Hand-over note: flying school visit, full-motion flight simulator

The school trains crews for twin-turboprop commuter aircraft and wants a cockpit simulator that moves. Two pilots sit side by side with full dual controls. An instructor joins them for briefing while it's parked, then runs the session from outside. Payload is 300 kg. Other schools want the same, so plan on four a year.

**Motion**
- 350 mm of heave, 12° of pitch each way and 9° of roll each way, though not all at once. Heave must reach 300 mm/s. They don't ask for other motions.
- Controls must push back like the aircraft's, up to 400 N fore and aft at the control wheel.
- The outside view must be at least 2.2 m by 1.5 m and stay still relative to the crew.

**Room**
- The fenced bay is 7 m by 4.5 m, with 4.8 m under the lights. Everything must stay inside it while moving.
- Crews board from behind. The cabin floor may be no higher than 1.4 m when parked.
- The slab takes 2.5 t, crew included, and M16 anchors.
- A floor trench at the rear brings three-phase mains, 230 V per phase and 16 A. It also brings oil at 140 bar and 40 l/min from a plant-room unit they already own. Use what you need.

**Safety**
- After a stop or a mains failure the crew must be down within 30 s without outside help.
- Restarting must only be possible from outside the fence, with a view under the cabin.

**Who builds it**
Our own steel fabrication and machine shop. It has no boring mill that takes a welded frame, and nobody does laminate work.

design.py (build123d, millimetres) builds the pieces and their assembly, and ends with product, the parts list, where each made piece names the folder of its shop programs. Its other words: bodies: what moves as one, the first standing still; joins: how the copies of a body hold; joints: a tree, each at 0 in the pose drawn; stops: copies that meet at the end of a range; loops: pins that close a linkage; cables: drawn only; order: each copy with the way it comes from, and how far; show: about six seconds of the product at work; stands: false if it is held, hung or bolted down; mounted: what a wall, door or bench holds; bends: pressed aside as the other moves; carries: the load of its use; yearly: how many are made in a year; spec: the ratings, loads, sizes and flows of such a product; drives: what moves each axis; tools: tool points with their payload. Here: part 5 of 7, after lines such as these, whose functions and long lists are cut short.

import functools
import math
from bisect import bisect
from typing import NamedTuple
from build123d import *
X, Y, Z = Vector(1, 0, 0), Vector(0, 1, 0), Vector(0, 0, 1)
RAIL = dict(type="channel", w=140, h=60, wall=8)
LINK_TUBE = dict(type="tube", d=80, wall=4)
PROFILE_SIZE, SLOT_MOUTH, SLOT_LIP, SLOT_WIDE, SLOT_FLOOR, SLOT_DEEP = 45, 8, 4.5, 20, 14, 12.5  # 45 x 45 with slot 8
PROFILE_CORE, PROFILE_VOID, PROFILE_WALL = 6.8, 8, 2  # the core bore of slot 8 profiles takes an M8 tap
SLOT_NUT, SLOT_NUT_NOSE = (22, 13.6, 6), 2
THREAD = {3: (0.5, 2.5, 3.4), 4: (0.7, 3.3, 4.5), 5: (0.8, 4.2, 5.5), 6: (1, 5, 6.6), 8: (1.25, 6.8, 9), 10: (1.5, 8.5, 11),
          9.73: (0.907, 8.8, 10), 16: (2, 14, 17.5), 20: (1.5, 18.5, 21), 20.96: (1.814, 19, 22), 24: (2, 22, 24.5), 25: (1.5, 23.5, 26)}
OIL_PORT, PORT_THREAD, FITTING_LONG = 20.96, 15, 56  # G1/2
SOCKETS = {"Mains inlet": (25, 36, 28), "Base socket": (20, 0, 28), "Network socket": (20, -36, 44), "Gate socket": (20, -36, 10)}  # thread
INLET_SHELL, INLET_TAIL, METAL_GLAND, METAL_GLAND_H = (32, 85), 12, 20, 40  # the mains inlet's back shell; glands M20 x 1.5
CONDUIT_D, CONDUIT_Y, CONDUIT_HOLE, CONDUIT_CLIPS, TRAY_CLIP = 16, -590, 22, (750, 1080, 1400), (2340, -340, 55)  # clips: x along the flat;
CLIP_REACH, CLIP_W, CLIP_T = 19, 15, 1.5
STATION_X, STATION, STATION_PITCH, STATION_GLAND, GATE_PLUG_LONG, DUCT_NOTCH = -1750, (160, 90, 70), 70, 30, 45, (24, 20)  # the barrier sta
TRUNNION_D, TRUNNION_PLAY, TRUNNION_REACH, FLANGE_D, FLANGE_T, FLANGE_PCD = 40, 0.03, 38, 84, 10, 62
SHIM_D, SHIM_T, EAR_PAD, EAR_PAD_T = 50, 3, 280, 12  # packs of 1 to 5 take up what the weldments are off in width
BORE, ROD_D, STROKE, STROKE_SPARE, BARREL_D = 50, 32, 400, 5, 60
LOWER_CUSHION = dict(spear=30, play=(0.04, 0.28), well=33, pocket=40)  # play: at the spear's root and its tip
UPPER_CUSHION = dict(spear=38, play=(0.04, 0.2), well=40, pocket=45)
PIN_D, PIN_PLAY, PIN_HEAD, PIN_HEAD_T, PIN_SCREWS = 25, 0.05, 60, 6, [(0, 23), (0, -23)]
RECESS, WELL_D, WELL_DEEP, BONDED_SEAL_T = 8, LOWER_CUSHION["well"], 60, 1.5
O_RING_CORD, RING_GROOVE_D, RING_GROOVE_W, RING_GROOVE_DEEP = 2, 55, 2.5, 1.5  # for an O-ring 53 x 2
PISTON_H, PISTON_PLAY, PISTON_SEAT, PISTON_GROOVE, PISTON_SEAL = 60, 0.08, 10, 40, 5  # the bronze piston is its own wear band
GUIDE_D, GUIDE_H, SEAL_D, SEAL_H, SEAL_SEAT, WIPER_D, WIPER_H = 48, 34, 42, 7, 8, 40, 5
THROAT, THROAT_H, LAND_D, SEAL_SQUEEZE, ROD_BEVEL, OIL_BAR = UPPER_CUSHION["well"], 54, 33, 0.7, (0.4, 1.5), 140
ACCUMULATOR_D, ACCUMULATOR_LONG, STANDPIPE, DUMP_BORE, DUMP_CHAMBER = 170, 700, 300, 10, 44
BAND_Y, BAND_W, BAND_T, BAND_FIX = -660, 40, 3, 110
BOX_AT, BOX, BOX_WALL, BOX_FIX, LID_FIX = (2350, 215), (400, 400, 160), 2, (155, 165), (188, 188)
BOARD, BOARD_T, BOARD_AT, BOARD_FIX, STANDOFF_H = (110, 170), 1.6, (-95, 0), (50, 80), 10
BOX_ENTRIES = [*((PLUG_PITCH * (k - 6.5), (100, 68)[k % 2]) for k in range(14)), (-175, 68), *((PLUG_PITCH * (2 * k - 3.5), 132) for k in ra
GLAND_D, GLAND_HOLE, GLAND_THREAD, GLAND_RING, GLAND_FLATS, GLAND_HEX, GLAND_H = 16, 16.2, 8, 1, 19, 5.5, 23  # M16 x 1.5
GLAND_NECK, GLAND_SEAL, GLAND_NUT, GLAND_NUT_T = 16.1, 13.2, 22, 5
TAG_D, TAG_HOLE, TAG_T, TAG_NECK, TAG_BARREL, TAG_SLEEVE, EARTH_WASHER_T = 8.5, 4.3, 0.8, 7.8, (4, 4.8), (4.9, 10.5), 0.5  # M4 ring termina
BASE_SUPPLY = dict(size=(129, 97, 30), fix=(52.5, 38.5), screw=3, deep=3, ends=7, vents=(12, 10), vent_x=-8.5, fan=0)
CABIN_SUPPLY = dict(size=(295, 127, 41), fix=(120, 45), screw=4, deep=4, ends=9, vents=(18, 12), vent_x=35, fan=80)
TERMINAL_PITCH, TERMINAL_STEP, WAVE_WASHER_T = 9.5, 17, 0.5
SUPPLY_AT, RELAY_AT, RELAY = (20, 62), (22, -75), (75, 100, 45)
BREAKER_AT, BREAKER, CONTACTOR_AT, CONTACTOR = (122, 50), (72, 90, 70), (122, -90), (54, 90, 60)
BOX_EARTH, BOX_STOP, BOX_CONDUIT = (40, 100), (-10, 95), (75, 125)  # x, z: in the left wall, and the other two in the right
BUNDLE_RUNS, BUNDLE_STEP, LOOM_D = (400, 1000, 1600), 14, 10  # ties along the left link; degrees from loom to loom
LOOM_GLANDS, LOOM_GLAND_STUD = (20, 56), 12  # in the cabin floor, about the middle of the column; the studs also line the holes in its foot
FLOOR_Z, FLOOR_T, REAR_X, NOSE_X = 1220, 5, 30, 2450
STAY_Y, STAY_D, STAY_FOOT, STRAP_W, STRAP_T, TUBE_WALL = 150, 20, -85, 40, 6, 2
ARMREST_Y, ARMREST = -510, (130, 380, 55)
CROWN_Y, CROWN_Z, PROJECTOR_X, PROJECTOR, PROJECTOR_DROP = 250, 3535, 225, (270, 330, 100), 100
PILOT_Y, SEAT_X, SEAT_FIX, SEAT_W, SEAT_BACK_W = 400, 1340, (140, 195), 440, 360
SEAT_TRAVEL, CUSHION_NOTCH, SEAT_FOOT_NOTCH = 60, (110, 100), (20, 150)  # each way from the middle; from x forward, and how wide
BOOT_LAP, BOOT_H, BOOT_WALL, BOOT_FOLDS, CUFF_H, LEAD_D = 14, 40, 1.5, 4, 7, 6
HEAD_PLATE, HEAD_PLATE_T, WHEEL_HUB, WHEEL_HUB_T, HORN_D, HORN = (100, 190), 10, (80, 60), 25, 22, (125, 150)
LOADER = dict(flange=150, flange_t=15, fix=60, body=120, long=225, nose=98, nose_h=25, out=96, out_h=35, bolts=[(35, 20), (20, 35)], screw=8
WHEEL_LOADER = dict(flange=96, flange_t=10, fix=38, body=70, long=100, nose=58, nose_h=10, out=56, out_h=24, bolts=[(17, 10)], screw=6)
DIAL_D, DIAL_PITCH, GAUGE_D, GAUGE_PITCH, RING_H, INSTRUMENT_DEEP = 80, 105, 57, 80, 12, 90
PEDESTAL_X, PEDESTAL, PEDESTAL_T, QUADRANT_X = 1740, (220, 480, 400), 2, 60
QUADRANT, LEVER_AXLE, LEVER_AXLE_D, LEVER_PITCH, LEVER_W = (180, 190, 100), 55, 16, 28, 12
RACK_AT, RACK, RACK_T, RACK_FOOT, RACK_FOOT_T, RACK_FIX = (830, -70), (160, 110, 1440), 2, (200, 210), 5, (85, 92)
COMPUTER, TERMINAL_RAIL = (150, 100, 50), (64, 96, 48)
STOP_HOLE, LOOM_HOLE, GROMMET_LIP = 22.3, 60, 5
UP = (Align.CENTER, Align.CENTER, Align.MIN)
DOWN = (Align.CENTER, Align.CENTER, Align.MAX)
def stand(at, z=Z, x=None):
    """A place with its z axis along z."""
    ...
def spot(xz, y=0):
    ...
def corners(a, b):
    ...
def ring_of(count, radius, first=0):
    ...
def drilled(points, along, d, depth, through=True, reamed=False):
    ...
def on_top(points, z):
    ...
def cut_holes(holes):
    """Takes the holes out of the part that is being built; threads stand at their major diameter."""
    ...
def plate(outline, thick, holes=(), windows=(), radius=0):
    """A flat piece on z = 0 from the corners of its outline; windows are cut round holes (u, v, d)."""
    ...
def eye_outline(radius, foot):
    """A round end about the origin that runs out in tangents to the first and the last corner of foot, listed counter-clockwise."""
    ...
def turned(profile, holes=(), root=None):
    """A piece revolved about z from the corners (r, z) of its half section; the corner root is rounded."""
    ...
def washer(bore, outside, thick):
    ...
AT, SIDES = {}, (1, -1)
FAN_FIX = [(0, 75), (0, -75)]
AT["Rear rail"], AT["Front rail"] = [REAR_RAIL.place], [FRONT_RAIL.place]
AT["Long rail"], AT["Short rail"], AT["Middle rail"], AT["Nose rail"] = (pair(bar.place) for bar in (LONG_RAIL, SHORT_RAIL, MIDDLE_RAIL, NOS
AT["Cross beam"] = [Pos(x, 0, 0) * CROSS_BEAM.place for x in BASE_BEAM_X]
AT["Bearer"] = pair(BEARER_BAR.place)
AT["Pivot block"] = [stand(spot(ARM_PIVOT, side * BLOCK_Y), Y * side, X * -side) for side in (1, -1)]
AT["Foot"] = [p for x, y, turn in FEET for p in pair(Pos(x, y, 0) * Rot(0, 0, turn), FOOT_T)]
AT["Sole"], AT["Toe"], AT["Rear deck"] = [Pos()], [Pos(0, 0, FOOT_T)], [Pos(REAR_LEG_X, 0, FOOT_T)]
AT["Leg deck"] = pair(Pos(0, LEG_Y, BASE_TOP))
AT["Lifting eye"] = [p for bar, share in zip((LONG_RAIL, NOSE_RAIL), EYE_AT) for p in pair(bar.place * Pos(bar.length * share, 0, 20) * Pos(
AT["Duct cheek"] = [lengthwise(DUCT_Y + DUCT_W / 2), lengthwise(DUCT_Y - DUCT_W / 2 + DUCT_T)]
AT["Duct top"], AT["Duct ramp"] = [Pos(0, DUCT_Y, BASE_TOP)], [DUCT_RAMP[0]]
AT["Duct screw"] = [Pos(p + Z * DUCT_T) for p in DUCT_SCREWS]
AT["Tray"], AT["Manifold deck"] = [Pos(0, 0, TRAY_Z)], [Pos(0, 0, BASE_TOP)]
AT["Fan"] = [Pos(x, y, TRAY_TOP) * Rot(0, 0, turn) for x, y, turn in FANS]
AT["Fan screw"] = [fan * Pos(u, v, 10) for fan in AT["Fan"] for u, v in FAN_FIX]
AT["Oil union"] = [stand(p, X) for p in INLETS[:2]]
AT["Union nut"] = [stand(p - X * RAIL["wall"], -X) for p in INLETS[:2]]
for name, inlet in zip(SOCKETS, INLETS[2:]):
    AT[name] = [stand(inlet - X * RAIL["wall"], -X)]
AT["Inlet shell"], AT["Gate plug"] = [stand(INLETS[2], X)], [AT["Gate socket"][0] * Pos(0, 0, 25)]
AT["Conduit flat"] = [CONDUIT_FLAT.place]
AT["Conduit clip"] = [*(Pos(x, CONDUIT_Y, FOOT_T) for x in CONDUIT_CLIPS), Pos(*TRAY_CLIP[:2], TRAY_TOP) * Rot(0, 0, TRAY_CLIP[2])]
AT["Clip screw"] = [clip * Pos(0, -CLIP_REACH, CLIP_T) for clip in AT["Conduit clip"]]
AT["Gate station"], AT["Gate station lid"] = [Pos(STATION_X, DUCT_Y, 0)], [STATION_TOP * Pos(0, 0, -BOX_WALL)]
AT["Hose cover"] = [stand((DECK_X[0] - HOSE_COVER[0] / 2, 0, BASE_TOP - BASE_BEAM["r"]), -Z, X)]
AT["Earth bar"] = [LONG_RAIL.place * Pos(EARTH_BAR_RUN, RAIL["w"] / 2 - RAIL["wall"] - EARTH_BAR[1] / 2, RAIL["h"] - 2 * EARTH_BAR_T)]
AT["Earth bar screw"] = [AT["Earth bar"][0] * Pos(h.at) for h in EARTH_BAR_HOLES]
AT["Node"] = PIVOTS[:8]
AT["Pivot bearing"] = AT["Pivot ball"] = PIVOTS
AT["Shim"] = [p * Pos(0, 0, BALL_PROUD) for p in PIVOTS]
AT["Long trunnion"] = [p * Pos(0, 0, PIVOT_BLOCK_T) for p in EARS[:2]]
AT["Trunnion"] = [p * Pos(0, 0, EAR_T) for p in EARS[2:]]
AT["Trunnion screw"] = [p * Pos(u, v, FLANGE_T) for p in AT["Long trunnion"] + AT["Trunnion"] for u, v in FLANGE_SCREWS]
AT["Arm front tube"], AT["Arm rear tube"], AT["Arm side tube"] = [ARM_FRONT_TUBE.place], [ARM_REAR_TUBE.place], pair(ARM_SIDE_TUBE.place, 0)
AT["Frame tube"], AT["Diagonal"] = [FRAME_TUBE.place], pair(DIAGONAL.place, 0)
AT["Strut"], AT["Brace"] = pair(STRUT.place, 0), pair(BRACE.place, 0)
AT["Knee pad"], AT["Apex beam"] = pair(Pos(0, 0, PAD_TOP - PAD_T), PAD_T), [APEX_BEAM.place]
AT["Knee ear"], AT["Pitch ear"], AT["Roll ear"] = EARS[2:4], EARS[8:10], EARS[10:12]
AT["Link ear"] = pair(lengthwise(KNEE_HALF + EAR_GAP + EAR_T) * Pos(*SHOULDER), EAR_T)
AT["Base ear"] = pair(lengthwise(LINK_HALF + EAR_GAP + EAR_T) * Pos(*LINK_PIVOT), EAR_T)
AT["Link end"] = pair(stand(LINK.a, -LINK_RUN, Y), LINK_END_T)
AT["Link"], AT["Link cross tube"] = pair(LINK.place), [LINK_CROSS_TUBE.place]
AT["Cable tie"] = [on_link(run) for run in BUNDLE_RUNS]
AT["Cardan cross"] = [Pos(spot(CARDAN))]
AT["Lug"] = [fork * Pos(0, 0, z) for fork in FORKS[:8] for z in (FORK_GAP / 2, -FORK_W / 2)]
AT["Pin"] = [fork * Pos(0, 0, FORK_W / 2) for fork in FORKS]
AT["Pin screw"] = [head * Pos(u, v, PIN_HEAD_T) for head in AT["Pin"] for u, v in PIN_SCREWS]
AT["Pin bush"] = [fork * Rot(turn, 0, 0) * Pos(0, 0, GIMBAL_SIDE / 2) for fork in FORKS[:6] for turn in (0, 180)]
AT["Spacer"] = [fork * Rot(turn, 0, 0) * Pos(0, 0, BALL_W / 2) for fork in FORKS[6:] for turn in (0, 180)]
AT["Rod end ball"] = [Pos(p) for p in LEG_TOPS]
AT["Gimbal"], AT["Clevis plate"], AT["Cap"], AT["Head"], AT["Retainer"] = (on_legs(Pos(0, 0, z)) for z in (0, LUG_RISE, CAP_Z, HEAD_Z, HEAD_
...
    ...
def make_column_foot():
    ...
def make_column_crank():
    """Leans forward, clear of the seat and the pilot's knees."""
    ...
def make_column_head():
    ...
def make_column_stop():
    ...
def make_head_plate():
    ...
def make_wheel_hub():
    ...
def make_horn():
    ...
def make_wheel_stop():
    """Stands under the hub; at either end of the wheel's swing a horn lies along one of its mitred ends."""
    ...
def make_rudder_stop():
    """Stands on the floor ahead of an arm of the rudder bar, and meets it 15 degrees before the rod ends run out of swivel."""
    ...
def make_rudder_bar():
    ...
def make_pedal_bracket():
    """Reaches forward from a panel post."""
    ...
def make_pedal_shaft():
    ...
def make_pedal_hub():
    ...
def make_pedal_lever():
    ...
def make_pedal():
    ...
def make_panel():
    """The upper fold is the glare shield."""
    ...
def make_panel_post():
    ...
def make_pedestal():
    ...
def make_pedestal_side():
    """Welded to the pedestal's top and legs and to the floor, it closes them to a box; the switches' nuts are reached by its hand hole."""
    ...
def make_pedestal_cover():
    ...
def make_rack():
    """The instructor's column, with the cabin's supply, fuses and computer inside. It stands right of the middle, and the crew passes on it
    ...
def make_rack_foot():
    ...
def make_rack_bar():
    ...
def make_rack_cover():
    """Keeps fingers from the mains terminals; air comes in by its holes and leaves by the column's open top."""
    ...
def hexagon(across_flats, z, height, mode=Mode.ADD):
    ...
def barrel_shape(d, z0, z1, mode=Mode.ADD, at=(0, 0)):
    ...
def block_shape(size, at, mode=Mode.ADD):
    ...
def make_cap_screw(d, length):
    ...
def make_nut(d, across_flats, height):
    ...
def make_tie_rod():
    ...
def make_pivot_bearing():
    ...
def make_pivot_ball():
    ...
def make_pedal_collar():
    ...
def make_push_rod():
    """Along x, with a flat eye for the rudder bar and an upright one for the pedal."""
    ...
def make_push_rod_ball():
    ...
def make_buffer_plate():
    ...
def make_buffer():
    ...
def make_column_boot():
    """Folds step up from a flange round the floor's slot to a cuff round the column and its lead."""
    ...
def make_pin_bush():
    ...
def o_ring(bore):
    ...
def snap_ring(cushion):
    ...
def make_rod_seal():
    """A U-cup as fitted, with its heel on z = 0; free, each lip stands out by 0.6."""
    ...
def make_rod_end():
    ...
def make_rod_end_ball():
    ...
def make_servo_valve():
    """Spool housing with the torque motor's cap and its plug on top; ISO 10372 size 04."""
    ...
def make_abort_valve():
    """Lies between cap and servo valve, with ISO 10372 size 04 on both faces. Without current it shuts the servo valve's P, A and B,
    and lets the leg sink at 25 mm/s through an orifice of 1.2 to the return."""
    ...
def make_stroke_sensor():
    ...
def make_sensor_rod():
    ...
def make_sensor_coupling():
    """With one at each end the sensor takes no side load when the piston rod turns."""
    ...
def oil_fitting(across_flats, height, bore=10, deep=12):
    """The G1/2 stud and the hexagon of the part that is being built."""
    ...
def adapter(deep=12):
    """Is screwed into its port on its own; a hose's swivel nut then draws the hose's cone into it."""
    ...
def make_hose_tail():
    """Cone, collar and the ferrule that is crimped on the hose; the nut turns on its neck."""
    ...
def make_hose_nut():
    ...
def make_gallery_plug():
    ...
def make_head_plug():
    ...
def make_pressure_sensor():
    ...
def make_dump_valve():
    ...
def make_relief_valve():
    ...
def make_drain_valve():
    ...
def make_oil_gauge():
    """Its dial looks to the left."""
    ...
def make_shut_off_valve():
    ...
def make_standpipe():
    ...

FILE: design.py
def make_return_accumulator():
    with BuildPart() as accumulator:
        oil_fitting(32, 26, 0)
        with Locations((0, 0, 85)):
            Sphere(65)
        barrel_shape(24, 145, 165)
    return accumulator.part


def make_accumulator():
    with BuildPart() as accumulator:
        barrel_shape(ACCUMULATOR_D, 60, ACCUMULATOR_LONG - 40)
        fillet(accumulator.edges().filter_by(GeomType.CIRCLE), 60)
        oil_fitting(46, 62, 0)
        barrel_shape(36, ACCUMULATOR_LONG - 40, ACCUMULATOR_LONG)
    return accumulator.part


def panel_connector(size, across_flats, shell, keys=(0,), pins=0):
    """Screwed into the rear rail. Shell and keys differ from one to the next, so that no plug fits another's."""
    with BuildPart() as socket:
        barrel_shape(size, -RAIL["wall"] - INLET_TAIL, 0)
        hexagon(across_flats, 0, 5)
        barrel_shape(shell, 5, 25)
        barrel_shape(shell - 4, 12, 25, Mode.SUBTRACT)
        with Locations(*(Rot(0, 0, turn) for turn in keys)):
            block_shape((2, 2, 13), (shell / 2 - 2.5, 0, 12))
        for at in ring_of(pins, shell / 4, 180 / max(pins, 1)):
            barrel_shape(2.5, 12, 22, at=at)
    return socket.part


def make_inlet_shell():
    """Screwed on the mains inlet's tail and sealed on the rail: a room for the terminals, a cord grip, and the socket of the conduit."""
    d, long = INLET_SHELL
    with BuildPart() as shell:
        barrel_shape(d, 0, long - 30)
        hexagon(27, long - 30, 30)
        barrel_shape(SOCKETS["Mains inlet"][0], 0, long - 35, Mode.SUBTRACT)
        barrel_shape(LOOM_D, 0, long, Mode.SUBTRACT)
        barrel_shape(CONDUIT_D, long - 12, long, Mode.SUBTRACT)
    return shell.part


def metal_gland(stud_long, mouth):
    """Grips a loom's sheath; its mouth is a bell for a loom that moves, or the socket of a conduit."""
    with BuildPart() as gland:
        barrel_shape(METAL_GLAND, -stud_long, 0)
        barrel_shape(22, 0, METAL_GLAND_H)
        for z, high in ((0, 5), (10, 12)):
            hexagon(24, z, high)
        barrel_shape(LOOM_D, -stud_long, METAL_GLAND_H, Mode.SUBTRACT)
        add(turned([(0, METAL_GLAND_H - 12), (mouth[0] / 2, METAL_GLAND_H - 12), (mouth[1] / 2, METAL_GLAND_H), (0, METAL_GLAND_H)]), mode=Mode.SUBTRACT)
    return gland.part


def make_gate_plug():
    with BuildPart() as plug:
        barrel_shape(19, -10, GATE_PLUG_LONG - 15)
        barrel_shape(12, 0, GATE_PLUG_LONG)
        barrel_shape(16, -10, 0, Mode.SUBTRACT)
    return plug.part


def make_gate_station():
    """Its three glands take the lead from the base, the gate switch's and the pump unit's."""
    long, wide, high = STATION
    with BuildPart() as box:
        Box(*STATION, align=UP)
        fillet(box.edges().filter_by(Axis.Z), 2 * BOX_WALL)
        block_shape((long - 2 * BOX_WALL, wide - 2 * BOX_WALL, high), (0, 0, BOX_WALL), Mode.SUBTRACT)
        with Locations(*(stand((long / 2, k * 28, STATION_GLAND), X) for k in (-1, 0, 1))):
            Cylinder(GLAND_FLATS / 2, GLAND_H, align=UP)
            Cylinder(LEAD_D / 2, 2 * GLAND_H, mode=Mode.SUBTRACT)
    return box.part


def make_gate_station_lid():
    return plate(corners(STATION[0] / 2, STATION[1] / 2), BOX_WALL, windows=[(side * STATION_PITCH / 2, 0, STOP_HOLE) for side in SIDES], radius=2 * BOX_WALL)


def make_conduit_clip():
    """A half saddle over a conduit that runs along x."""
    r = CONDUIT_D / 2
    with BuildPart() as clip:
        with BuildSketch(Plane.YZ):
            Rectangle(CLIP_REACH + CLIP_W / 2, CLIP_T, align=(Align.MAX, Align.MIN))
            with Locations((0, r)):
                for radius, mode in ((r + CLIP_T, Mode.ADD), (r, Mode.SUBTRACT)):
                    Circle(radius, mode=mode)
                    Rectangle(2 * radius, r, align=(Align.CENTER, Align.MAX), mode=mode)
            Rectangle(4 * r, r, align=(Align.CENTER, Align.MAX), mode=Mode.SUBTRACT)
        extrude(amount=CLIP_W / 2, both=True)
        cut_holes(drilled([(0, -CLIP_REACH, 0)], Z, THREAD[6][2], CLIP_T))
    return clip.part


def make_fan():
    """A desk fan that blows along x: foot, neck, motor, blades and wire guard."""
    hub, guard = 340, 130
    with BuildPart() as fan:
        barrel_shape(180, 0, 10)
        with Locations((-20, 0, 10)):
            Cone(50, 20, 50, align=UP)
        barrel_shape(40, 60, hub - 30, at=(-20, 0))
        with Locations(stand((0, 0, hub), X)):
            with Locations((0, 0, -70)):
                Cylinder(42, 100, align=UP)
            with Locations((0, 0, 30)):
                Cylinder(28, 60, align=UP)
        with BuildSketch(Plane.YZ.offset(50)):
            with Locations((0, hub)):
                with PolarLocations(68, 4):
                    Ellipse(46, 38)
        extrude(amount=4)
        for x in (26, 84):
            with BuildSketch(Plane.YZ.offset(x)):
                with Locations((0, hub)):
                    Circle(guard)
                    Circle(guard - 6, mode=Mode.SUBTRACT)
                    for turn in range(0, 180, 15):
                        Rectangle(2 * guard - 4, 3, rotation=turn)
            extrude(amount=3)
        with Locations(stand((27, 0, hub), X)):
            add(washer(2 * guard - 4, 2 * guard + 4, 58))
        cut_holes(drilled(on_top(FAN_FIX, 0), Z, THREAD[6][2], 10))
    return fan.part


def make_control_box():
    with BuildPart() as box:
        Box(*BOX, align=UP)
        fillet(box.edges().filter_by(Axis.Z), 2 * BOX_WALL)
        block_shape((BOX[0] - 2 * BOX_WALL, BOX[1] - 2 * BOX_WALL, BOX[2]), (0, 0, BOX_WALL), Mode.SUBTRACT)
        for u, v in corners(*LID_FIX):
            block_shape((20, 20, 20), (u, v, BOX[2] - 20))
        for at in corners(*BOX_FIX):
            barrel_shape(16, BOX_WALL, BOX_WALL + 8, at=at)
        cut_holes([*drilled(on_top(corners(*LID_FIX), BOX[2]), -Z, 6, 18), *drilled(on_top(corners(*BOX_FIX), 0), Z, THREAD[6][2], BOX_WALL + 8),
                   *drilled([(-BOX[0] / 2, y, z) for y, z in BOX_ENTRIES], X, GLAND_HOLE, BOX_WALL), *drilled([spot(BOX_EARTH, BOX[1] / 2)], -Y, THREAD[4][2], BOX_WALL),
                   *(h for at, d in ((BOX_STOP, STOP_HOLE), (BOX_CONDUIT, METAL_GLAND + 0.2)) for h in drilled([spot(at, -BOX[1] / 2)], Y, d, BOX_WALL))])
    return box.part


def make_box_lid():
    return plate(corners(BOX[0] / 2, BOX[1] / 2), BOX_WALL, windows=[(u, v, THREAD[6][2]) for u, v in corners(*LID_FIX)], radius=2 * BOX_WALL)


def mounting_ears():
    """An ear at each end of the unit that is being built."""
    block_shape((30, 2 * UNIT_FIX[0][1] + 14, 6), (0, 0, 0))
    cut_holes(drilled(on_top(UNIT_FIX, 0), Z, THREAD[4][2], 6))


def module(size):
    with BuildPart() as unit:
        Box(*size, align=UP)
        block_shape((size[0] - 4, 16, 8), (0, size[1] / 2 - 8, size[2]))  # terminals
        block_shape((size[0] - 4, 16, 8), (0, 8 - size[1] / 2, size[2]))
        mounting_ears()
    return unit.part


def terminal_rail(ways):
    """A row of terminal blocks, each with its fuse lever; wires enter at both ends of x."""
    long, wide, high = TERMINAL_RAIL
    with BuildPart() as unit:
        Box(long, wide, high - 10, align=UP)
        with GridLocations(0, wide / ways, 1, ways):
            Box(long / 2, wide / ways - 1, high, align=UP)
        mounting_ears()
    return unit.part


def make_cockpit_interface():
    """A finned case, with its network, supply and bus sockets below and its video socket on top."""
    long, wide, high = COMPUTER
    with BuildPart() as unit:
        Box(long, wide, high - 10, align=UP)
        with GridLocations(0, 8, 1, 13):
            Box(long, 2, high, align=UP)
        mounting_ears()
    return unit.part


def terminal_row(unit):
    """Where the case of a supply ends, and the middle and the width of its row of terminals."""
    wide = unit["ends"] * TERMINAL_PITCH
    return unit["size"][0] / 2 - TERMINAL_STEP, 3 + (wide - unit["size"][1]) / 2, wide + 1.5


def power_supply(unit):
    """Screwed on from below, with its terminals at +x."""
    (long, wide, high), (edge, side, row) = unit["size"], terminal_row(unit)
    with BuildPart() as supply:
        block_shape((long - TERMINAL_STEP, wide, high), (-TERMINAL_STEP / 2, 0, 0))
        Box(long, wide, 1.5, align=UP)
        with Locations((edge + TERMINAL_STEP / 2 - 1, side, 0)):
            Box(TERMINAL_STEP - 2, row, high - 13, align=UP)
            with GridLocations(0, TERMINAL_PITCH, 1, unit["ends"] + 1):
                Box(TERMINAL_STEP - 2, 1.5, high - 5, align=UP)
        with Locations((edge + TERMINAL_STEP / 2, side, high - 13)), GridLocations(0, TERMINAL_PITCH, 1, unit["ends"]):
            Cylinder(TERMINAL_PITCH * 0.35, 2.5, align=UP)  # terminal screws
            block_shape((TERMINAL_PITCH * 0.6, 1, 1.6), (0, 0, 1.7), Mode.SUBTRACT)
        with Locations(stand((edge, wide / 2 - 5, high / 2), X)):
            Cylinder(2.5, 4, align=UP)  # trims the output voltage
        with Locations((unit["vent_x"], 0, high)), GridLocations(8, 8, *unit["vents"]):
            Cylinder(2.5, 2, mode=Mode.SUBTRACT)
        if fan := unit["fan"]:
            with BuildSketch(Plane.XY.offset(high)):
                with Locations(((fan - long) / 2 + 8, 0)):
                    for ring in (1, 0.78, 0.56):
                        Circle(ring * fan / 2)
                        Circle(ring * fan / 2 - 4, mode=Mode.SUBTRACT)
                    Rectangle(fan, 3, mode=Mode.SUBTRACT)
                    Rectangle(3, fan, mode=Mode.SUBTRACT)
            extrude(amount=-1, mode=Mode.SUBTRACT)
        for at in corners(*unit["fix"]):
            barrel_shape(2 * unit["screw"], 0, unit["deep"], Mode.ADD, at)  # pressed-in nuts
            barrel_shape(unit["screw"], 0, unit["deep"], Mode.SUBTRACT, at)
    return supply.part


def terminal_cover(unit):
    (long, _, high), (edge, side, row) = unit["size"], terminal_row(unit)
    with BuildPart() as cover:
        with Locations((long / 2, side, high - 0.5)):
            for deep, drop in ((TERMINAL_STEP - 0.3, 1.2), (1.2, 7)):
                Box(deep, row, drop, align=(Align.MAX, Align.CENTER, Align.MAX))
    return cover.part


def gland_hexagon(across_flats, z, height):
    with BuildPart() as nut:
        barrel_shape(1.156 * across_flats, z, z + height)
        chamfer(nut.edges().filter_by(GeomType.CIRCLE).sort_by(Axis.Z)[-1], 0.05 * across_flats)
        hexagon(across_flats, z, height, Mode.INTERSECT)
    return nut.part


def make_gland_body():
    r, top, end, step = GLAND_D / 2, 0.66 * GLAND_H, GLAND_RING - GLAND_THREAD, GLAND_RING + 0.5
    with BuildPart() as body:
        add(gland_hexagon(GLAND_FLATS, GLAND_RING, GLAND_HEX - GLAND_RING))
        add(turned([(0, end), (r - 0.7, end), (r, end + 0.7), (r, step), (GLAND_NECK / 2, step), (GLAND_NECK / 2, top), (0, top)]))
        barrel_shape(LOOM_D + 0.8, end, GLAND_HEX, Mode.SUBTRACT)
        barrel_shape(GLAND_SEAL, GLAND_HEX, top, Mode.SUBTRACT)
    return body.part


def make_gland_seal():
    """The sleeve round the cable, and the ring under the hexagon."""
    bore, outer = LOOM_D / 2, GLAND_SEAL / 2 - 0.05
    with BuildPart() as seal:
        add(turned([(bore, GLAND_HEX), (outer, GLAND_HEX), (outer, 0.7 * GLAND_H), (bore + 0.6, 0.93 * GLAND_H), (bore, 0.93 * GLAND_H)]))
        add(washer(GLAND_HOLE, GLAND_FLATS, GLAND_RING))
    return seal.part


def make_gland_dome_nut():
    low, mouth, flank, neck = GLAND_HEX + 1, LOOM_D / 2 + 0.7, 0.48 * GLAND_FLATS, GLAND_NECK / 2 + 0.05
    with BuildPart() as nut:
        add(gland_hexagon(GLAND_FLATS, low, 0.64 * GLAND_H - low))
        with BuildSketch(Plane.XZ):
            with BuildLine():
                Polyline((mouth + 0.5, GLAND_H), (0, GLAND_H), (0, low), (flank, low), (flank, 0.7 * GLAND_H))
                RadiusArc((flank, 0.7 * GLAND_H), (mouth + 0.5, GLAND_H), -0.42 * GLAND_FLATS)
            make_face()
        revolve(axis=Axis.Z)
        add(turned([(0, low), (neck, low), (neck, 0.67 * GLAND_H), (GLAND_SEAL / 2, 0.7 * GLAND_H + 0.1), (mouth, 0.93 * GLAND_H), (mouth, GLAND_H), (0, GLAND_H)]), mode=Mode.SUBTRACT)
    return nut.part


def make_gland_locknut():
    with BuildPart() as nut:
        add(gland_hexagon(GLAND_NUT, BOX_WALL, GLAND_NUT_T), rotation=(180, 0, 0))
        barrel_shape(GLAND_D + 0.1, -GLAND_H, 0, Mode.SUBTRACT)
    return nut.part


def make_earth_tag():
    barrel_d, barrel_long = TAG_BARREL
    with BuildPart() as tag:
        with BuildSketch():
            Circle(TAG_D / 2)
            Rectangle(TAG_NECK - 0.2, 0.85 * barrel_d, align=(Align.MIN, Align.CENTER))
            Circle(TAG_HOLE / 2, mode=Mode.SUBTRACT)
        extrude(amount=TAG_T)
        add(stand((TAG_NECK - TAG_T, 0, barrel_d / 2), X) * washer(barrel_d - 2 * TAG_T, barrel_d, barrel_long))
    return tag.part


def make_earth_tag_sleeve():
    with BuildPart() as sleeve:
        add(stand((TAG_NECK, 0, TAG_BARREL[0] / 2), X) * washer(TAG_BARREL[0] + 0.06, *TAG_SLEEVE))
        fillet(sleeve.edges().filter_by(GeomType.CIRCLE).group_by(Axis.X)[-1].sort_by(SortBy.RADIUS)[-1], 0.2)
    return sleeve.part

def make_floor_grommet():
    bore, groove, lip = LOOM_HOLE / 2 - GROMMET_LIP, LOOM_HOLE / 2, LOOM_HOLE / 2 + GROMMET_LIP
    return turned([(bore, -3), (lip, -3), (lip, 0), (groove, 0), (groove, FLOOR_T), (lip, FLOOR_T), (lip, FLOOR_T + 3), (bore, FLOOR_T + 3)])


def make_cable_tie():
    """Drawn round the link and the four looms on it."""
    radius, thick, top = LINK_TUBE["d"] / 2, 1.3, LINK_TUBE["d"] / 2 + LOOM_D + 1.5
    with BuildPart() as tie:
        for grow, mode in ((thick, Mode.ADD), (0, Mode.SUBTRACT)):
            extrude(eye_outline(radius + grow, [(side * (18 + grow), top + grow) for side in SIDES]), 2.4, both=True, mode=mode)
        with Locations((0, top + thick + 2)):
            Box(8, 5, 8)
    return tie.part


def make_accumulator_band():
    inner = ACCUMULATOR_D / 2
    with BuildPart() as band:
        with BuildSketch():
            with Locations((0, -inner)):
                Rectangle(2 * BAND_FIX + 30, BAND_T, align=(Align.CENTER, Align.MIN))
            for radius, mode in ((inner + BAND_T, Mode.ADD), (inner, Mode.SUBTRACT)):
                Circle(radius, mode=mode)
                Rectangle(2 * radius, radius, align=(Align.CENTER, Align.MAX), mode=mode)
            with Locations((0, -inner)):
                Rectangle(4 * inner, inner, align=(Align.CENTER, Align.MAX), mode=Mode.SUBTRACT)
        extrude(amount=BAND_W / 2, both=True)
        cut_holes(drilled([(side * BAND_FIX, -inner, 0) for side in SIDES], Y, THREAD[8][2], BAND_T))
    return band.part


def make_horn_cap():
    with BuildPart() as cap:
        barrel_shape(HORN_D, 0, 5)
        fillet(cap.edges().sort_by(Axis.Z)[-1], 4)
        barrel_shape(HORN_D - 2 * TUBE_WALL + 0.1, -12, 0)
    return cap.part


def make_pan_screw():
    with BuildPart() as screw:
        barrel_shape(14, 0, 4.4)
        fillet(screw.edges().sort_by(Axis.Z)[-1], 3.7)
        barrel_shape(8, -12, 0)
        hexagon(5, 1.8, 3, Mode.SUBTRACT)
    return screw.part


def make_standoff():
    with BuildPart() as standoff:
        hexagon(5.5, 0, STANDOFF_H)
        barrel_shape(3, -6, 0)
        barrel_shape(3, STANDOFF_H - 7, STANDOFF_H, Mode.SUBTRACT)
    return standoff.part


def loader_case(unit):
    with BuildPart() as case:
        with BuildSketch():
            RectangleRounded(unit["flange"], unit["flange"], 8)
        extrude(amount=-unit["flange_t"])
        barrel_shape(unit["body"], -unit["long"] / 2, 0)
        block_shape((0.8 * unit["body"], 0.8 * unit["body"], unit["long"] / 2), (0, 0, -unit["long"]))
        barrel_shape(unit["nose"], 0, unit["nose_h"] - 8 * (unit["nose_h"] > 20))
        barrel_shape(unit["out"] / 2 + 0.1, -40, unit["nose_h"], Mode.SUBTRACT)
        cut_holes(drilled(on_top(fixings(unit), 0), -Z, THREAD[unit["screw"]][2], unit["flange_t"]))
    return case.part


def loader_output(unit):
    face = unit["nose_h"] - 8 * (unit["nose_h"] > 20) + 0.2
    with BuildPart() as output:
        barrel_shape(unit["out"], face, unit["out_h"])
        barrel_shape(unit["out"] / 2, -39.8, face)
        cut_holes(drilled(on_top(output_bolts(unit), unit["out_h"]), -Z, unit["screw"], unit["out_h"] - face))
    return output.part


def make_seat():
    """Cushion and foot are notched for the column, which clears them at full back stick with the seat right forward."""
    with BuildPart() as seat:
        for side in SIDES:
            block_shape((2 * SEAT_FIX[0] + 30, 30, RACK_FOOT_T), (0, side * SEAT_FIX[1], 0))
            block_shape((2 * SEAT_FIX[0] - 40, 30, 25), (0, side * SEAT_FIX[1], 0))  # slide
        block_shape((160, 2 * SEAT_FIX[1] + 30, 250), (0, 0, 25))
        with BuildSketch(Plane.XZ) as side_view:
            Polygon((-190, 270), (215, 270), (215, 385), (-85, 365), (-185, 960), (-275, 945), align=None)
            fillet(side_view.vertices(), 35)
        extrude(amount=SEAT_W / 2, both=True)
        for side in SIDES:
            block_shape((220, SEAT_W - SEAT_BACK_W, 600), (-180, side * SEAT_W / 2, 390), Mode.SUBTRACT)
        for (start, wide), high in ((CUSHION_NOTCH, 400), (SEAT_FOOT_NOTCH, 270)):
            with BuildSketch():
                with Locations((start, 0)):
                    RectangleRounded(SEAT_W, wide, 25, align=(Align.MIN, Align.CENTER))
            extrude(amount=high, mode=Mode.SUBTRACT)
        cut_holes(drilled(on_top(corners(*SEAT_FIX), 0), Z, THREAD[8][2], RACK_FOOT_T))
    return seat.part


def make_armrest():
    with BuildPart() as rest:
        block_shape(ARMREST, (ARMREST[0] / 2, 0, 0))
        fillet(rest.edges().group_by(Axis.Z)[-1], 20)
        block_shape((15, ARMREST[1] - 80, 55), (7.5, 0, -55))
        cut_holes(drilled([(0, y - ARMREST_Y, z - BAR_HIGH) for y, z in ARMREST_SCREWS], X, 8, 15))
    return rest.part


def instrument(d):
    with BuildPart() as case:
        barrel_shape(d, -INSTRUMENT_DEEP, 0)
        block_shape((d + 6, d + 6, 6), (0, 0, 0))
        barrel_shape(d - 6, 3, 6, Mode.SUBTRACT)
        block_shape((3, d / 2 - 6, 2), (0, d / 4 - 5, 3))  # needle
    return case.part


def make_quadrant():
    with BuildPart() as case:
        Box(*QUADRANT, align=UP)
        fillet(case.edges().filter_by(Axis.Y).group_by(Axis.Z)[-1], 60)
        for y in LEVER_Y:
            block_shape((QUADRANT[0], LEVER_W + 0.4, QUADRANT[2]), (0, y, 20), Mode.SUBTRACT)
        with Locations(stand(Z * LEVER_AXLE, Y)):
            Cylinder(LEVER_AXLE_D / 2, QUADRANT[1] - 10)
        cut_holes(drilled([(u - QUADRANT_X, v, 0) for u, v in QUADRANT_FIX], Z, 6, 16))
    return case.part


def make_quadrant_lever():
    with BuildPart() as lever:
        block_shape((16, 6, 150), (0, 0, 0))
        with Locations(stand(Z * 155, Y)):
            Cylinder(15, LEVER_PITCH - 4)
        with Locations(stand((0, 0, 0), Y)):
            Cylinder(30, LEVER_W)
            Cylinder((LEVER_AXLE_D + PIN_PLAY) / 2, LEVER_W, mode=Mode.SUBTRACT)
    return lever.part


def switch_body():
    """Bezel, barrel and contacts of the 22 mm switch that is being built."""
    barrel_shape(29.5, 0, 11)
    barrel_shape(22, -13, 0)
    barrel_shape(21, -47, -13)


def make_selector():
    with BuildPart() as switch:
        block_shape((27, 8, 14), (0, 0, 11))
        fillet(switch.edges().filter_by(Axis.Z), 3)
        switch_body()
    return switch.part


def make_reset_button():
    with BuildPart() as button:
        barrel_shape(22.5, 11, 20)
        block_shape((22, 2.5, 24), (0, 0, 20))  # key
        switch_body()
    return button.part


def make_stop_button():
    with BuildPart() as button:
        barrel_shape(40, 20, 39)
        fillet(button.edges().sort_by(Axis.Z)[-1], 8)
        barrel_shape(20, 11, 20)
        switch_body()
    return button.part


def make_slot_nut():
    """Bears under the slot's lips; its nose lies in the mouth."""
    long, _, thick = SLOT_NUT
    with BuildPart() as nut:
        block_shape(SLOT_NUT, (0, 0, -thick))
        block_shape((long, SLOT_MOUTH - 0.2, SLOT_NUT_NOSE), (0, 0, 0))
        barrel_shape(8, -thick, SLOT_NUT_NOSE, Mode.SUBTRACT)
    return nut.part


def make_end_cap():
    with BuildPart() as cap:
        with BuildSketch():
            RectangleRounded(PROFILE_SIZE, PROFILE_SIZE, 3)
        extrude(amount=4)
        barrel_shape(PROFILE_CORE + 0.1, -8, 0)
    return cap.part


def make_projector():
    """Hangs by its mount from z = 0, with the lens toward +x."""
    with BuildPart() as projector:
        with Locations((0, 0, -PROJECTOR_DROP)):
            Box(*PROJECTOR, align=DOWN)
        fillet(projector.edges(), 14)
        for d, low, high in ((150, -PROJECTOR_DROP, 6 - PROJECTOR_DROP), (30, -PROJECTOR_DROP, 0), (70, -20, 0)):
            barrel_shape(d, low, high)
        with Locations(stand((PROJECTOR[0] / 2, 70, -PROJECTOR_DROP - PROJECTOR[2] / 2), X)):
            Cylinder(34, 18, align=UP)
        block_shape((8, 190, 50), (-PROJECTOR[0] / 2, -30, -PROJECTOR_DROP - 75), Mode.SUBTRACT)  # socket panel
        for k in range(6):
            block_shape((6, 6, 56), (-40 + 18 * k, PROJECTOR[1] / 2, -PROJECTOR_DROP - 78), Mode.SUBTRACT)  # vents
        cut_holes(drilled([(x - PROJECTOR_X, 0, 0) for x in PROJECTOR_SCREWS], -Z, 8, 18))
    return projector.part


# ---------------------------------------------------------------- Assembly

def copies(piece, places):
    return [place * piece for place in places]


if __name__ == "__main__":
    assembly = Compound(children=[
        *copies(make_rear_rail(), AT["Rear rail"]),  # Rear rail
        *copies(make_front_rail(), AT["Front rail"]),  # Front rail
        *copies(make_long_rail(), AT["Long rail"]),  # Long rail
        *copies(make_short_rail(), AT["Short rail"]),  # Short rail
        *copies(make_middle_rail(), AT["Middle rail"]),  # Middle rail
        *copies(make_nose_rail(), AT["Nose rail"]),  # Nose rail
        *copies(make_cross_beam(), AT["Cross beam"]),  # Cross beam
        *copies(make_bearer(), AT["Bearer"]),  # Bearer
        *copies(make_pivot_block(), AT["Pivot block"]),  # Pivot block
        *copies(make_foot(), AT["Foot"]),  # Foot
        *copies(make_sole(), AT["Sole"]),  # Sole
        *copies(make_toe(), AT["Toe"]),  # Toe
        *copies(make_rear_deck(), AT["Rear deck"]),  # Rear deck
        *copies(make_leg_deck(), AT["Leg deck"]),  # Leg deck
        *copies(make_lifting_eye(), AT["Lifting eye"]),  # Lifting eye
        *copies(make_duct_cheek(), AT["Duct cheek"]),  # Duct cheek
        *copies(make_duct_top(), AT["Duct top"]),  # Duct top
        *copies(make_duct_ramp(), AT["Duct ramp"]),  # Duct ramp
        *copies(make_cap_screw(6, 12), AT["Duct screw"]),  # Duct screw
        *copies(make_tray(), AT["Tray"]),  # Tray
        *copies(make_manifold_deck(), AT["Manifold deck"]),  # Manifold deck
        *copies(make_fan(), AT["Fan"]),  # Fan
        *copies(make_cap_screw(6, 16), AT["Fan screw"]),  # Fan screw
        *copies(adapter(deep=34), AT["Oil union"]),  # Oil union
        *copies(make_nut(OIL_PORT, 27, 5), AT["Union nut"]),  # Union nut
        *copies(panel_connector(25, 30, 28, pins=5), AT["Mains inlet"]),  # Mains inlet
        *copies(panel_connector(20, 26, 23), AT["Base socket"]),  # Base socket
        *copies(panel_connector(20, 24, 16, keys=(90, 270)), AT["Network socket"]),  # Network socket
        *copies(panel_connector(20, 24, 16), AT["Gate socket"]),  # Gate socket
        *copies(make_inlet_shell(), AT["Inlet shell"]),  # Inlet shell
        *copies(make_gate_plug(), AT["Gate plug"]),  # Gate plug
        *copies(make_conduit_flat(), AT["Conduit flat"]),  # Conduit flat
        *copies(make_conduit_clip(), AT["Conduit clip"]),  # Conduit clip
        *copies(make_cap_screw(6, 10), AT["Clip screw"]),  # Clip screw
        *copies(make_gate_station(), AT["Gate station"]),  # Gate station
        *copies(make_gate_station_lid(), AT["Gate station lid"]),  # Gate station lid
        *copies(make_hose_cover(), AT["Hose cover"]),  # Hose cover

        *copies(make_earth_bar(), AT["Earth bar"]),  # Earth bar
        *copies(make_cap_screw(10, 16), AT["Earth bar screw"]),  # Earth bar screw
        *copies(make_node(), AT["Node"]),  # Node
        *copies(make_pivot_bearing(), AT["Pivot bearing"]),  # Pivot bearing
        *copies(make_pivot_ball(), AT["Pivot ball"]),  # Pivot ball
        *copies(washer(TRUNNION_D + 0.1, SHIM_D, SHIM_T), AT["Shim"]),  # Shim
        *copies(make_long_trunnion(), AT["Long trunnion"]),  # Long trunnion
        *copies(make_trunnion(), AT["Trunnion"]),  # Trunnion
        *copies(make_cap_screw(8, 25), AT["Trunnion screw"]),  # Trunnion screw
        *copies(make_arm_front_tube(), AT["Arm front tube"]),  # Arm front tube
        *copies(make_arm_rear_tube(), AT["Arm rear tube"]),  # Arm rear tube
        *copies(make_arm_side_tube(), AT["Arm side tube"]),  # Arm side tube
        *copies(make_frame_tube(), AT["Frame tube"]),  # Frame tube
        *copies(make_diagonal(), AT["Diagonal"]),  # Diagonal
        *copies(make_strut(), AT["Strut"]),  # Strut
        *copies(make_brace(), AT["Brace"]),  # Brace
        *copies(make_knee_pad(), AT["Knee pad"]),  # Knee pad
        *copies(make_apex_beam(), AT["Apex beam"]),  # Apex beam
        *copies(make_knee_ear(), AT["Knee ear"]),  # Knee ear
        *copies(make_pitch_ear(), AT["Pitch ear"]),  # Pitch ear
        *copies(make_roll_ear(), AT["Roll ear"]),  # Roll ear
        *copies(make_link_ear(), AT["Link ear"]),  # Link ear
        *copies(make_base_ear(), AT["Base ear"]),  # Base ear
        *copies(make_link_end(), AT["Link end"]),  # Link end
        *copies(make_link(), AT["Link"]),  # Link
        *copies(make_link_cross_tube(), AT["Link cross tube"]),  # Link cross tube
        *copies(make_cable_tie(), AT["Cable tie"]),  # Cable tie
        *copies(make_cardan_cross(), AT["Cardan cross"]),  # Cardan cross
        *copies(make_lug(), AT["Lug"]),  # Lug
        *copies(make_pin(), AT["Pin"]),  # Pin
        *copies(make_cap_screw(6, 20), AT["Pin screw"]),  # Pin screw
        *copies(make_pin_bush(), AT["Pin bush"]),  # Pin bush
        *copies(make_spacer(), AT["Spacer"]),  # Spacer
        *copies(make_rod_end_ball(), AT["Rod end ball"]),  # Rod end ball
        *copies(make_gimbal(), AT["Gimbal"]),  # Gimbal
        *copies(make_clevis_plate(), AT["Clevis plate"]),  # Clevis plate
        *copies(make_cap(), AT["Cap"]),  # Cap
        *copies(make_head(), AT["Head"]),  # Head
        *copies(make_retainer(), AT["Retainer"]),  # Retainer
        *copies(make_barrel(), AT["Barrel"]),  # Barrel
        *copies(make_feed_pipe(), AT["Feed pipe"]),  # Feed pipe
        *copies(make_piston_rod(), AT["Piston rod"]),  # Piston rod
        *copies(make_stop_tube(), AT["Stop tube"]),  # Stop tube
        *copies(make_cap_bush(), AT["Cap bush"]),  # Cap bush
        *copies(make_head_bush(), AT["Head bush"]),  # Head bush
        *copies(snap_ring(LOWER_CUSHION), AT["Cap snap ring"]),  # Cap snap ring
        *copies(snap_ring(UPPER_CUSHION), AT["Head snap ring"]),  # Head snap ring
        *copies(o_ring(RING_GROOVE_D - O_RING_CORD), AT["Barrel ring"]),  # Barrel ring
        *copies(o_ring(8), AT["Pipe O-ring"]),  # Pipe O-ring
        *copies(make_tie_rod(), AT["Tie rod"]),  # Tie rod
        *copies(make_nut(10, 16, 8.4), AT["Tie nut"]),  # Tie nut
        *copies(make_piston(), AT["Piston"]),  # Piston
        *copies(washer(PISTON_GROOVE, BORE + 2 * SEAL_SQUEEZE, PISTON_SEAL), AT["Piston seal"]),  # Piston seal
        *copies(make_rod_guide(), AT["Rod guide"]),  # Rod guide
        *copies(washer(ROD_D - SEAL_SQUEEZE, WIPER_D, WIPER_H), AT["Wiper"]),  # Wiper
        *copies(make_sensor_arm(), AT["Sensor arm"]),  # Sensor arm
        *copies(make_nut(24, 36, 12), AT["Jam nut"]),  # Jam nut
        *copies(make_rod_end(), AT["Rod end"]),  # Rod end
        *copies(make_rod_seal(), AT["Rod seal"]),  # Rod seal
        *copies(washer(16.7, 24, BONDED_SEAL_T), AT["Bonded seal"]),  # Bonded seal
        *copies(make_cap_screw(16, 140), AT["Piston screw"]),  # Piston screw
        *copies(make_head_plug(), AT["Head plug"]),  # Head plug
        *copies(make_abort_valve(), AT["Abort valve"]),  # Abort valve
        *copies(make_servo_valve(), AT["Servo valve"]),  # Servo valve
        *copies(make_cap_screw(8, 100), AT["Valve screw"]),  # Valve screw
        *copies(make_stroke_sensor(), AT["Stroke sensor"]),  # Stroke sensor
        *copies(make_sensor_rod(), AT["Sensor rod"]),  # Sensor rod
        *copies(make_sensor_coupling(), AT["Sensor coupling"]),  # Sensor coupling
        *copies(make_nut(6, 10, 5.2), AT["Sensor nut"]),  # Sensor nut
        *copies(adapter(), AT["Leg nipple"]),  # Leg nipple
        *copies(make_manifold(), AT["Manifold"]),  # Manifold
        *copies(make_accumulator(), AT["Accumulator"]),  # Accumulator
        *copies(make_accumulator_deck(), AT["Accumulator deck"]),  # Accumulator deck
        *copies(make_accumulator_band(), AT["Accumulator band"]),  # Accumulator band
        *copies(make_cap_screw(8, 12), AT["Band screw"]),  # Band screw
        *copies(make_cap_screw(8, 130), AT["Manifold screw"]),  # Manifold screw
        *copies(adapter(), AT["Manifold nipple"]),  # Manifold nipple
        *copies(make_hose_nut(), AT["Hose nut"]),  # Hose nut
        *copies(make_hose_tail(), AT["Hose tail"]),  # Hose tail
        *copies(make_shut_off_valve(), AT["Shut-off valve"]),  # Shut-off valve
        *copies(make_gallery_plug(), AT["Gallery plug"]),  # Gallery plug
        *copies(make_pressure_sensor(), AT["Pressure sensor"]),  # Pressure sensor
        *copies(make_dump_valve(), AT["Dump valve"]),  # Dump valve
        *copies(make_relief_valve(), AT["Relief valve"]),  # Relief valve
        *copies(make_drain_valve(), AT["Drain valve"]),  # Drain valve
        *copies(make_oil_gauge(), AT["Oil gauge"]),  # Oil gauge
        *copies(make_standpipe(), AT["Standpipe"]),  # Standpipe
        *copies(make_return_accumulator(), AT["Return accumulator"]),  # Return accumulator
        *copies(make_control_box(), AT["Control box"]),  # Control box
        *copies(make_box_lid(), AT["Box lid"]),  # Box lid
        *copies(make_chassis(), AT["Chassis"]),  # Chassis
        *copies(make_cap_screw(6, 20), AT["Box screw"]),  # Box screw
        *copies(make_cap_screw(6, 12), AT["Lid screw"]),  # Lid screw
        *copies(make_standoff(), AT["Board standoff"]),  # Board standoff
        *copies(make_amplifier_board(), AT["Amplifier board"]),  # Amplifier board
        *copies(make_cap_screw(3, 6), AT["Board screw"]),  # Board screw
        *copies(module(RELAY), AT["Safety relay"]),  # Safety relay
        *copies(module(BREAKER), AT["Mains breaker"]),  # Mains breaker
        *copies(module(CONTACTOR), AT["Contactor"]),  # Contactor
        *copies(power_supply(BASE_SUPPLY), AT["Base supply"]),  # Base supply
        *copies(terminal_cover(BASE_SUPPLY), AT["Base supply cover"]),  # Base supply cover
        *copies(washer(3.2, 7, WAVE_WASHER_T), AT["Base supply washer"]),  # Base supply washer
        *copies(make_cap_screw(3, 6), AT["Base supply screw"]),  # Base supply screw
        *copies(make_sill(), AT["Sill"]),  # Sill
        *copies(make_rear_beam(), AT["Rear beam"]),  # Rear beam
        *copies(make_ladder_sleeve(), AT["Ladder sleeve"]),  # Ladder sleeve
        *copies(make_joist(), AT["Joist"]),  # Joist
        *copies(make_ear_pad(), AT["Ear pad"]),  # Ear pad
        *copies(make_bridle(), AT["Bridle"]),  # Bridle
        *copies(make_keel(), AT["Keel"]),  # Keel
        *copies(make_floor(), AT["Floor"]),  # Floor
        *copies(make_outrigger_web(), AT["Outrigger web"]),  # Outrigger web
        *copies(make_outrigger_belly(), AT["Outrigger belly"]),  # Outrigger belly
        *copies(make_outrigger_wall(), AT["Outrigger wall"]),  # Outrigger wall
        *copies(make_outrigger_face(), AT["Outrigger face"]),  # Outrigger face
        *copies(make_outrigger_seat(), AT["Outrigger seat"]),  # Outrigger seat
        *copies(make_outrigger_top(), AT["Outrigger top"]),  # Outrigger top
        *copies(make_cap_screw(10, 16), AT["Outrigger screw"]),  # Outrigger screw
        *copies(make_outrigger_tie(), AT["Outrigger tie"]),  # Outrigger tie
        *copies(make_gusset_top(), AT["Gusset top"]),  # Gusset top
        *copies(make_gusset_side(), AT["Gusset side"]),  # Gusset side
        *copies(make_hump_flank(), AT["Hump flank"]),  # Hump flank
        *copies(make_hump_front(), AT["Hump front"]),  # Hump front
        *copies(make_hump_top(), AT["Hump top"]),  # Hump top
        *copies(make_hump_back(), AT["Hump back"]),  # Hump back
        *copies(make_cleat(), AT["Cleat"]),  # Cleat
        *copies(make_cap_screw(8, 16), AT["Former screw"]),  # Former screw
        *copies(make_boom(), AT["Boom"]),  # Boom
        *copies(make_boom_root(), AT["Boom root"]),  # Boom root
        *copies(make_boom_neck(), AT["Boom neck"]),  # Boom neck
        *copies(make_boom_spar(), AT["Boom spar"]),  # Boom spar
        *copies(make_left_skin(), AT["Left skin"]),  # Left skin
        *copies(make_right_skin(), AT["Right skin"]),  # Right skin
        *copies(make_roof_skin(), AT["Roof skin"]),  # Roof skin
        *copies(make_left_window_blank(), AT["Left window blank"]),  # Left window blank
        *copies(make_right_window_blank(), AT["Right window blank"]),  # Right window blank
        *copies(make_left_lining(), AT["Left lining"]),  # Left lining
        *copies(make_right_lining(), AT["Right lining"]),  # Right lining
        *copies(make_nose_cone(), AT["Nose cone"]),  # Nose cone
        *copies(make_rear_former(), AT["Rear former"]),  # Rear former
        *copies(make_front_former(), AT["Front former"]),  # Front former
        *copies(make_bulkhead(), AT["Bulkhead"]),  # Bulkhead
        *copies(make_lower_hoop(), AT["Lower hoop"]),  # Lower hoop
        *copies(make_upper_hoop(), AT["Upper hoop"]),  # Upper hoop

        *copies(make_lower_rim(), AT["Lower rim"]),  # Lower rim
        *copies(make_upper_rim(), AT["Upper rim"]),  # Upper rim
        *copies(make_header(), AT["Header"]),  # Header
        *copies(make_ceiling(), AT["Ceiling"]),  # Ceiling
        *copies(make_bar_cleat(), AT["Bar cleat"]),  # Bar cleat
        *copies(make_cross_bar(), AT["Cross bar"]),  # Cross bar
        *copies(make_cap_screw(8, 35), AT["Bar screw"]),  # Bar screw
        *copies(make_bar_end_plate(), AT["Bar end plate"]),  # Bar end plate
        *copies(make_cap_screw(8, 30), AT["Armrest screw"]),  # Armrest screw
        *copies(make_armrest(), AT["Armrest"]),  # Armrest
        *copies(make_bar_pad(), AT["Bar pad"]),  # Bar pad
        *copies(make_window_strip(), AT["Window strip"]),  # Window strip
        *copies(make_nosing(), AT["Nosing"]),  # Nosing
        *copies(make_front_gasket(), AT["Front gasket"]),  # Front gasket
        *copies(make_corner_gasket(), AT["Corner gasket"]),  # Corner gasket
        *copies(make_front_pane(), AT["Front pane"]),  # Front pane
        *copies(make_corner_pane(), AT["Corner pane"]),  # Corner pane
        *copies(make_seat_pan(), AT["Seat pan"]),  # Seat pan
        *copies(make_seat_stay(), AT["Seat stay"]),  # Seat stay
        *copies(make_pan_screw(), AT["Pan screw"]),  # Pan screw
        *copies(make_strap(), AT["Strap"]),  # Strap
        *copies(make_cap_screw(8, 20), AT["Strap screw"]),  # Strap screw
        *copies(make_ladder_plate(), AT["Ladder plate"]),  # Ladder plate
        *copies(make_handrail(), AT["Handrail"]),  # Handrail
        *copies(make_stringer(), AT["Stringer"]),  # Stringer
        *copies(make_tread(), AT["Tread"]),  # Tread
        *copies(make_tread_bracket(), AT["Tread bracket"]),  # Tread bracket
        *copies(make_cap_screw(10, 90), AT["Ladder bolt"]),  # Ladder bolt
        *copies(make_nut(10, 16, 11.4), AT["Ladder nut"]),  # Ladder nut
        *copies(make_foot_rail(), AT["Foot rail"]),  # Foot rail
        *copies(make_gantry_post(), AT["Gantry post"]),  # Gantry post
        *copies(make_crown_post(), AT["Crown post"]),  # Crown post
        *copies(make_gantry_beam(), AT["Gantry beam"]),  # Gantry beam
        *copies(make_crown_beam(), AT["Crown beam"]),  # Crown beam
        *copies(make_jib(), AT["Jib"]),  # Jib
        *copies(make_projector(), AT["Projector"]),  # Projector
        *copies(make_end_cap(), AT["End cap"]),  # End cap
        *copies(make_cap_screw(8, 50), AT["Post screw"]),  # Post screw
        *copies(make_cap_screw(8, 50), AT["Jib screw"]),  # Jib screw
        *copies(make_cap_screw(8, 45), AT["Projector screw"]),  # Projector screw
        *copies(make_saddle_top(), AT["Saddle top"]),  # Saddle top
        *copies(make_saddle_back(), AT["Saddle back"]),  # Saddle back
        *copies(make_saddle_rib(), AT["Saddle rib"]),  # Saddle rib
        *copies(make_saddle_front(), AT["Saddle front"]),  # Saddle front
        *copies(make_saddle_cheek(), AT["Saddle cheek"]),  # Saddle cheek
        *copies(make_cap_screw(8, 45), AT["Saddle screw"]),  # Saddle screw
        *copies(make_mast(), AT["Mast"]),  # Mast
        *copies(make_prop(), AT["Prop"]),  # Prop
        *copies(make_tie(), AT["Tie"]),  # Tie
        *copies(make_cap_screw(8, 50), AT["Tie screw"]),  # Tie screw
        *copies(make_cap_screw(8, 45), AT["Mast screw"]),  # Mast screw
        *copies(make_screen_rail(), AT["Screen rail"]),  # Screen rail
        *copies(make_cap_screw(8, 50), AT["Screen rail screw"]),  # Screen rail screw
        *copies(make_slot_nut(), AT["Slot nut"]),  # Slot nut
        *copies(make_screen(), AT["Screen"]),  # Screen
        *copies(loader_case(LOADER), AT["Loader"]),  # Loader
        *copies(loader_output(LOADER), AT["Loader output"]),  # Loader output
        *copies(loader_case(WHEEL_LOADER), AT["Wheel loader"]),  # Wheel loader
        *copies(loader_output(WHEEL_LOADER), AT["Wheel loader output"]),  # Wheel loader output
        *copies(make_cap_screw(8, 25), AT["Loader screw"]),  # Loader screw
        *copies(make_cap_screw(8, 25), AT["Output screw"]),  # Output screw
        *copies(make_cap_screw(6, 20), AT["Wheel loader screw"]),  # Wheel loader screw
        *copies(make_cap_screw(6, 35), AT["Wheel screw"]),  # Wheel screw
        *copies(make_column_ear(), AT["Column ear"]),  # Column ear
        *copies(make_loader_hanger(), AT["Loader hanger"]),  # Loader hanger
        *copies(make_loader_pad(), AT["Loader pad"]),  # Loader pad
        *copies(make_rudder_bar(), AT["Rudder bar"]),  # Rudder bar
        *copies(make_flex_plate(), AT["Flex plate"]),  # Flex plate
        *copies(make_flex_clamp(), AT["Flex clamp"]),  # Flex clamp
        *copies(make_flex_spacer(), AT["Flex spacer"]),  # Flex spacer
        *copies(make_cap_screw(10, 35), AT["Flex screw"]),  # Flex screw
        *copies(make_tube_flange(), AT["Tube flange"]),  # Tube flange
        *copies(make_column_stop(), AT["Column stop"]),  # Column stop
        *copies(make_buffer_plate(), AT["Buffer plate"]),  # Buffer plate
        *copies(make_buffer(), AT["Buffer"]),  # Buffer
        *copies(make_column_boot(), AT["Column boot"]),  # Column boot
        *copies(make_pedal_bracket(), AT["Pedal bracket"]),  # Pedal bracket
        *copies(make_pedal_shaft(), AT["Pedal shaft"]),  # Pedal shaft
        *copies(make_cap_screw(10, 35), AT["Pedal shaft screw"]),  # Pedal shaft screw
        *copies(make_pedal_hub(), AT["Pedal hub"]),  # Pedal hub
        *copies(make_pedal_lever(), AT["Pedal lever"]),  # Pedal lever
        *copies(make_pin_bush(), AT["Pedal bush"]),  # Pedal bush
        *copies(make_pedal_collar(), AT["Pedal collar"]),  # Pedal collar
        *copies(make_push_rod(), AT["Push rod"]),  # Push rod
        *copies(make_push_rod_ball(), AT["Push rod ball"]),  # Push rod ball
        *copies(make_cap_screw(8, 30), AT["Push rod screw"]),  # Push rod screw
        *copies(make_pedal(), AT["Pedal"]),  # Pedal
        *copies(make_torque_tube(), AT["Torque tube"]),  # Torque tube
        *copies(make_tube_socket(), AT["Tube socket"]),  # Tube socket
        *copies(make_column_foot(), AT["Column foot"]),  # Column foot
        *copies(make_column_crank(), AT["Column crank"]),  # Column crank
        *copies(make_column_head(), AT["Column head"]),  # Column head
        *copies(make_head_plate(), AT["Head plate"]),  # Head plate
        *copies(make_wheel_hub(), AT["Wheel hub"]),  # Wheel hub
        *copies(make_wheel_stop(), AT["Wheel stop"]),  # Wheel stop
        *copies(make_rudder_stop(), AT["Rudder stop"]),  # Rudder stop
        *copies(make_horn(), AT["Horn"]),  # Horn
        *copies(make_horn_cap(), AT["Horn cap"]),  # Horn cap
        *copies(make_seat(), AT["Seat"]),  # Seat
        *copies(make_cap_screw(8, 20), AT["Floor screw"]),  # Floor screw
        *copies(make_nut(8, 13, 9.2), AT["Floor nut"]),  # Floor nut
        *copies(make_floor_grommet(), AT["Floor grommet"]),  # Floor grommet
        *copies(metal_gland(LOOM_GLAND_STUD, (LOOM_D, 19)), AT["Loom gland"]),  # Loom gland
        *copies(make_panel(), AT["Panel"]),  # Panel
        *copies(make_panel_post(), AT["Panel post"]),  # Panel post
        *copies(make_cap_screw(6, 12), AT["Panel screw"]),  # Panel screw
        *copies(instrument(DIAL_D), AT["Flight instrument"]),  # Flight instrument
        *copies(instrument(GAUGE_D), AT["Engine gauge"]),  # Engine gauge
        *copies(washer(DIAL_D, DIAL_D + 12, RING_H), AT["Instrument ring"]),  # Instrument ring
        *copies(washer(GAUGE_D, GAUGE_D + 12, RING_H), AT["Gauge ring"]),  # Gauge ring
        *copies(make_pedestal(), AT["Pedestal"]),  # Pedestal
        *copies(make_pedestal_side(), AT["Pedestal side"]),  # Pedestal side
        *copies(make_pedestal_cover(), AT["Pedestal cover"]),  # Pedestal cover
        *copies(make_cap_screw(4, 6), AT["Pedestal screw"]),  # Pedestal screw
        *copies(make_quadrant(), AT["Quadrant"]),  # Quadrant
        *copies(make_quadrant_lever(), AT["Quadrant lever"]),  # Quadrant lever
        *copies(make_cap_screw(6, 12), AT["Quadrant screw"]),  # Quadrant screw
        *copies(make_rack(), AT["Rack"]),  # Rack
        *copies(make_rack_foot(), AT["Rack foot"]),  # Rack foot
        *copies(make_rack_bar(), AT["Rack bar"]),  # Rack bar
        *copies(make_rack_cover(), AT["Rack cover"]),  # Rack cover
        *copies(make_cap_screw(5, 10), AT["Cover screw"]),  # Cover screw
        *copies(make_stop_button(), AT["Stop button"]),  # Stop button
        *copies(washer(22, 29, 6), AT["Stop button nut"]),  # Stop button nut
        *copies(make_selector(), AT["Selector"]),  # Selector
        *copies(make_reset_button(), AT["Reset button"]),  # Reset button
        *copies(washer(22, 29, 6), AT["Switch nut"]),  # Switch nut
        *copies(power_supply(CABIN_SUPPLY), AT["Cabin supply"]),  # Cabin supply
        *copies(terminal_cover(CABIN_SUPPLY), AT["Cabin supply cover"]),  # Cabin supply cover
        *copies(terminal_rail(12), AT["Mains terminals"]),  # Mains terminals
        *copies(terminal_rail(16), AT["Supply terminals"]),  # Supply terminals
        *copies(make_cockpit_interface(), AT["Cockpit interface"]),  # Cockpit interface
        *copies(make_nut(4, 7, 3.2), AT["Unit nut"]),  # Unit nut
        *copies(washer(4.3, 9, WAVE_WASHER_T), AT["Cabin supply washer"]),  # Cabin supply washer
        *copies(make_cap_screw(4, 6), AT["Cabin supply screw"]),  # Cabin supply screw
        *copies(power_supply(BASE_SUPPLY), AT["Cockpit supply"]),  # Cockpit supply
        *copies(terminal_cover(BASE_SUPPLY), AT["Cockpit supply cover"]),  # Cockpit supply cover
        *copies(washer(3.2, 7, WAVE_WASHER_T), AT["Cockpit supply washer"]),  # Cockpit supply washer
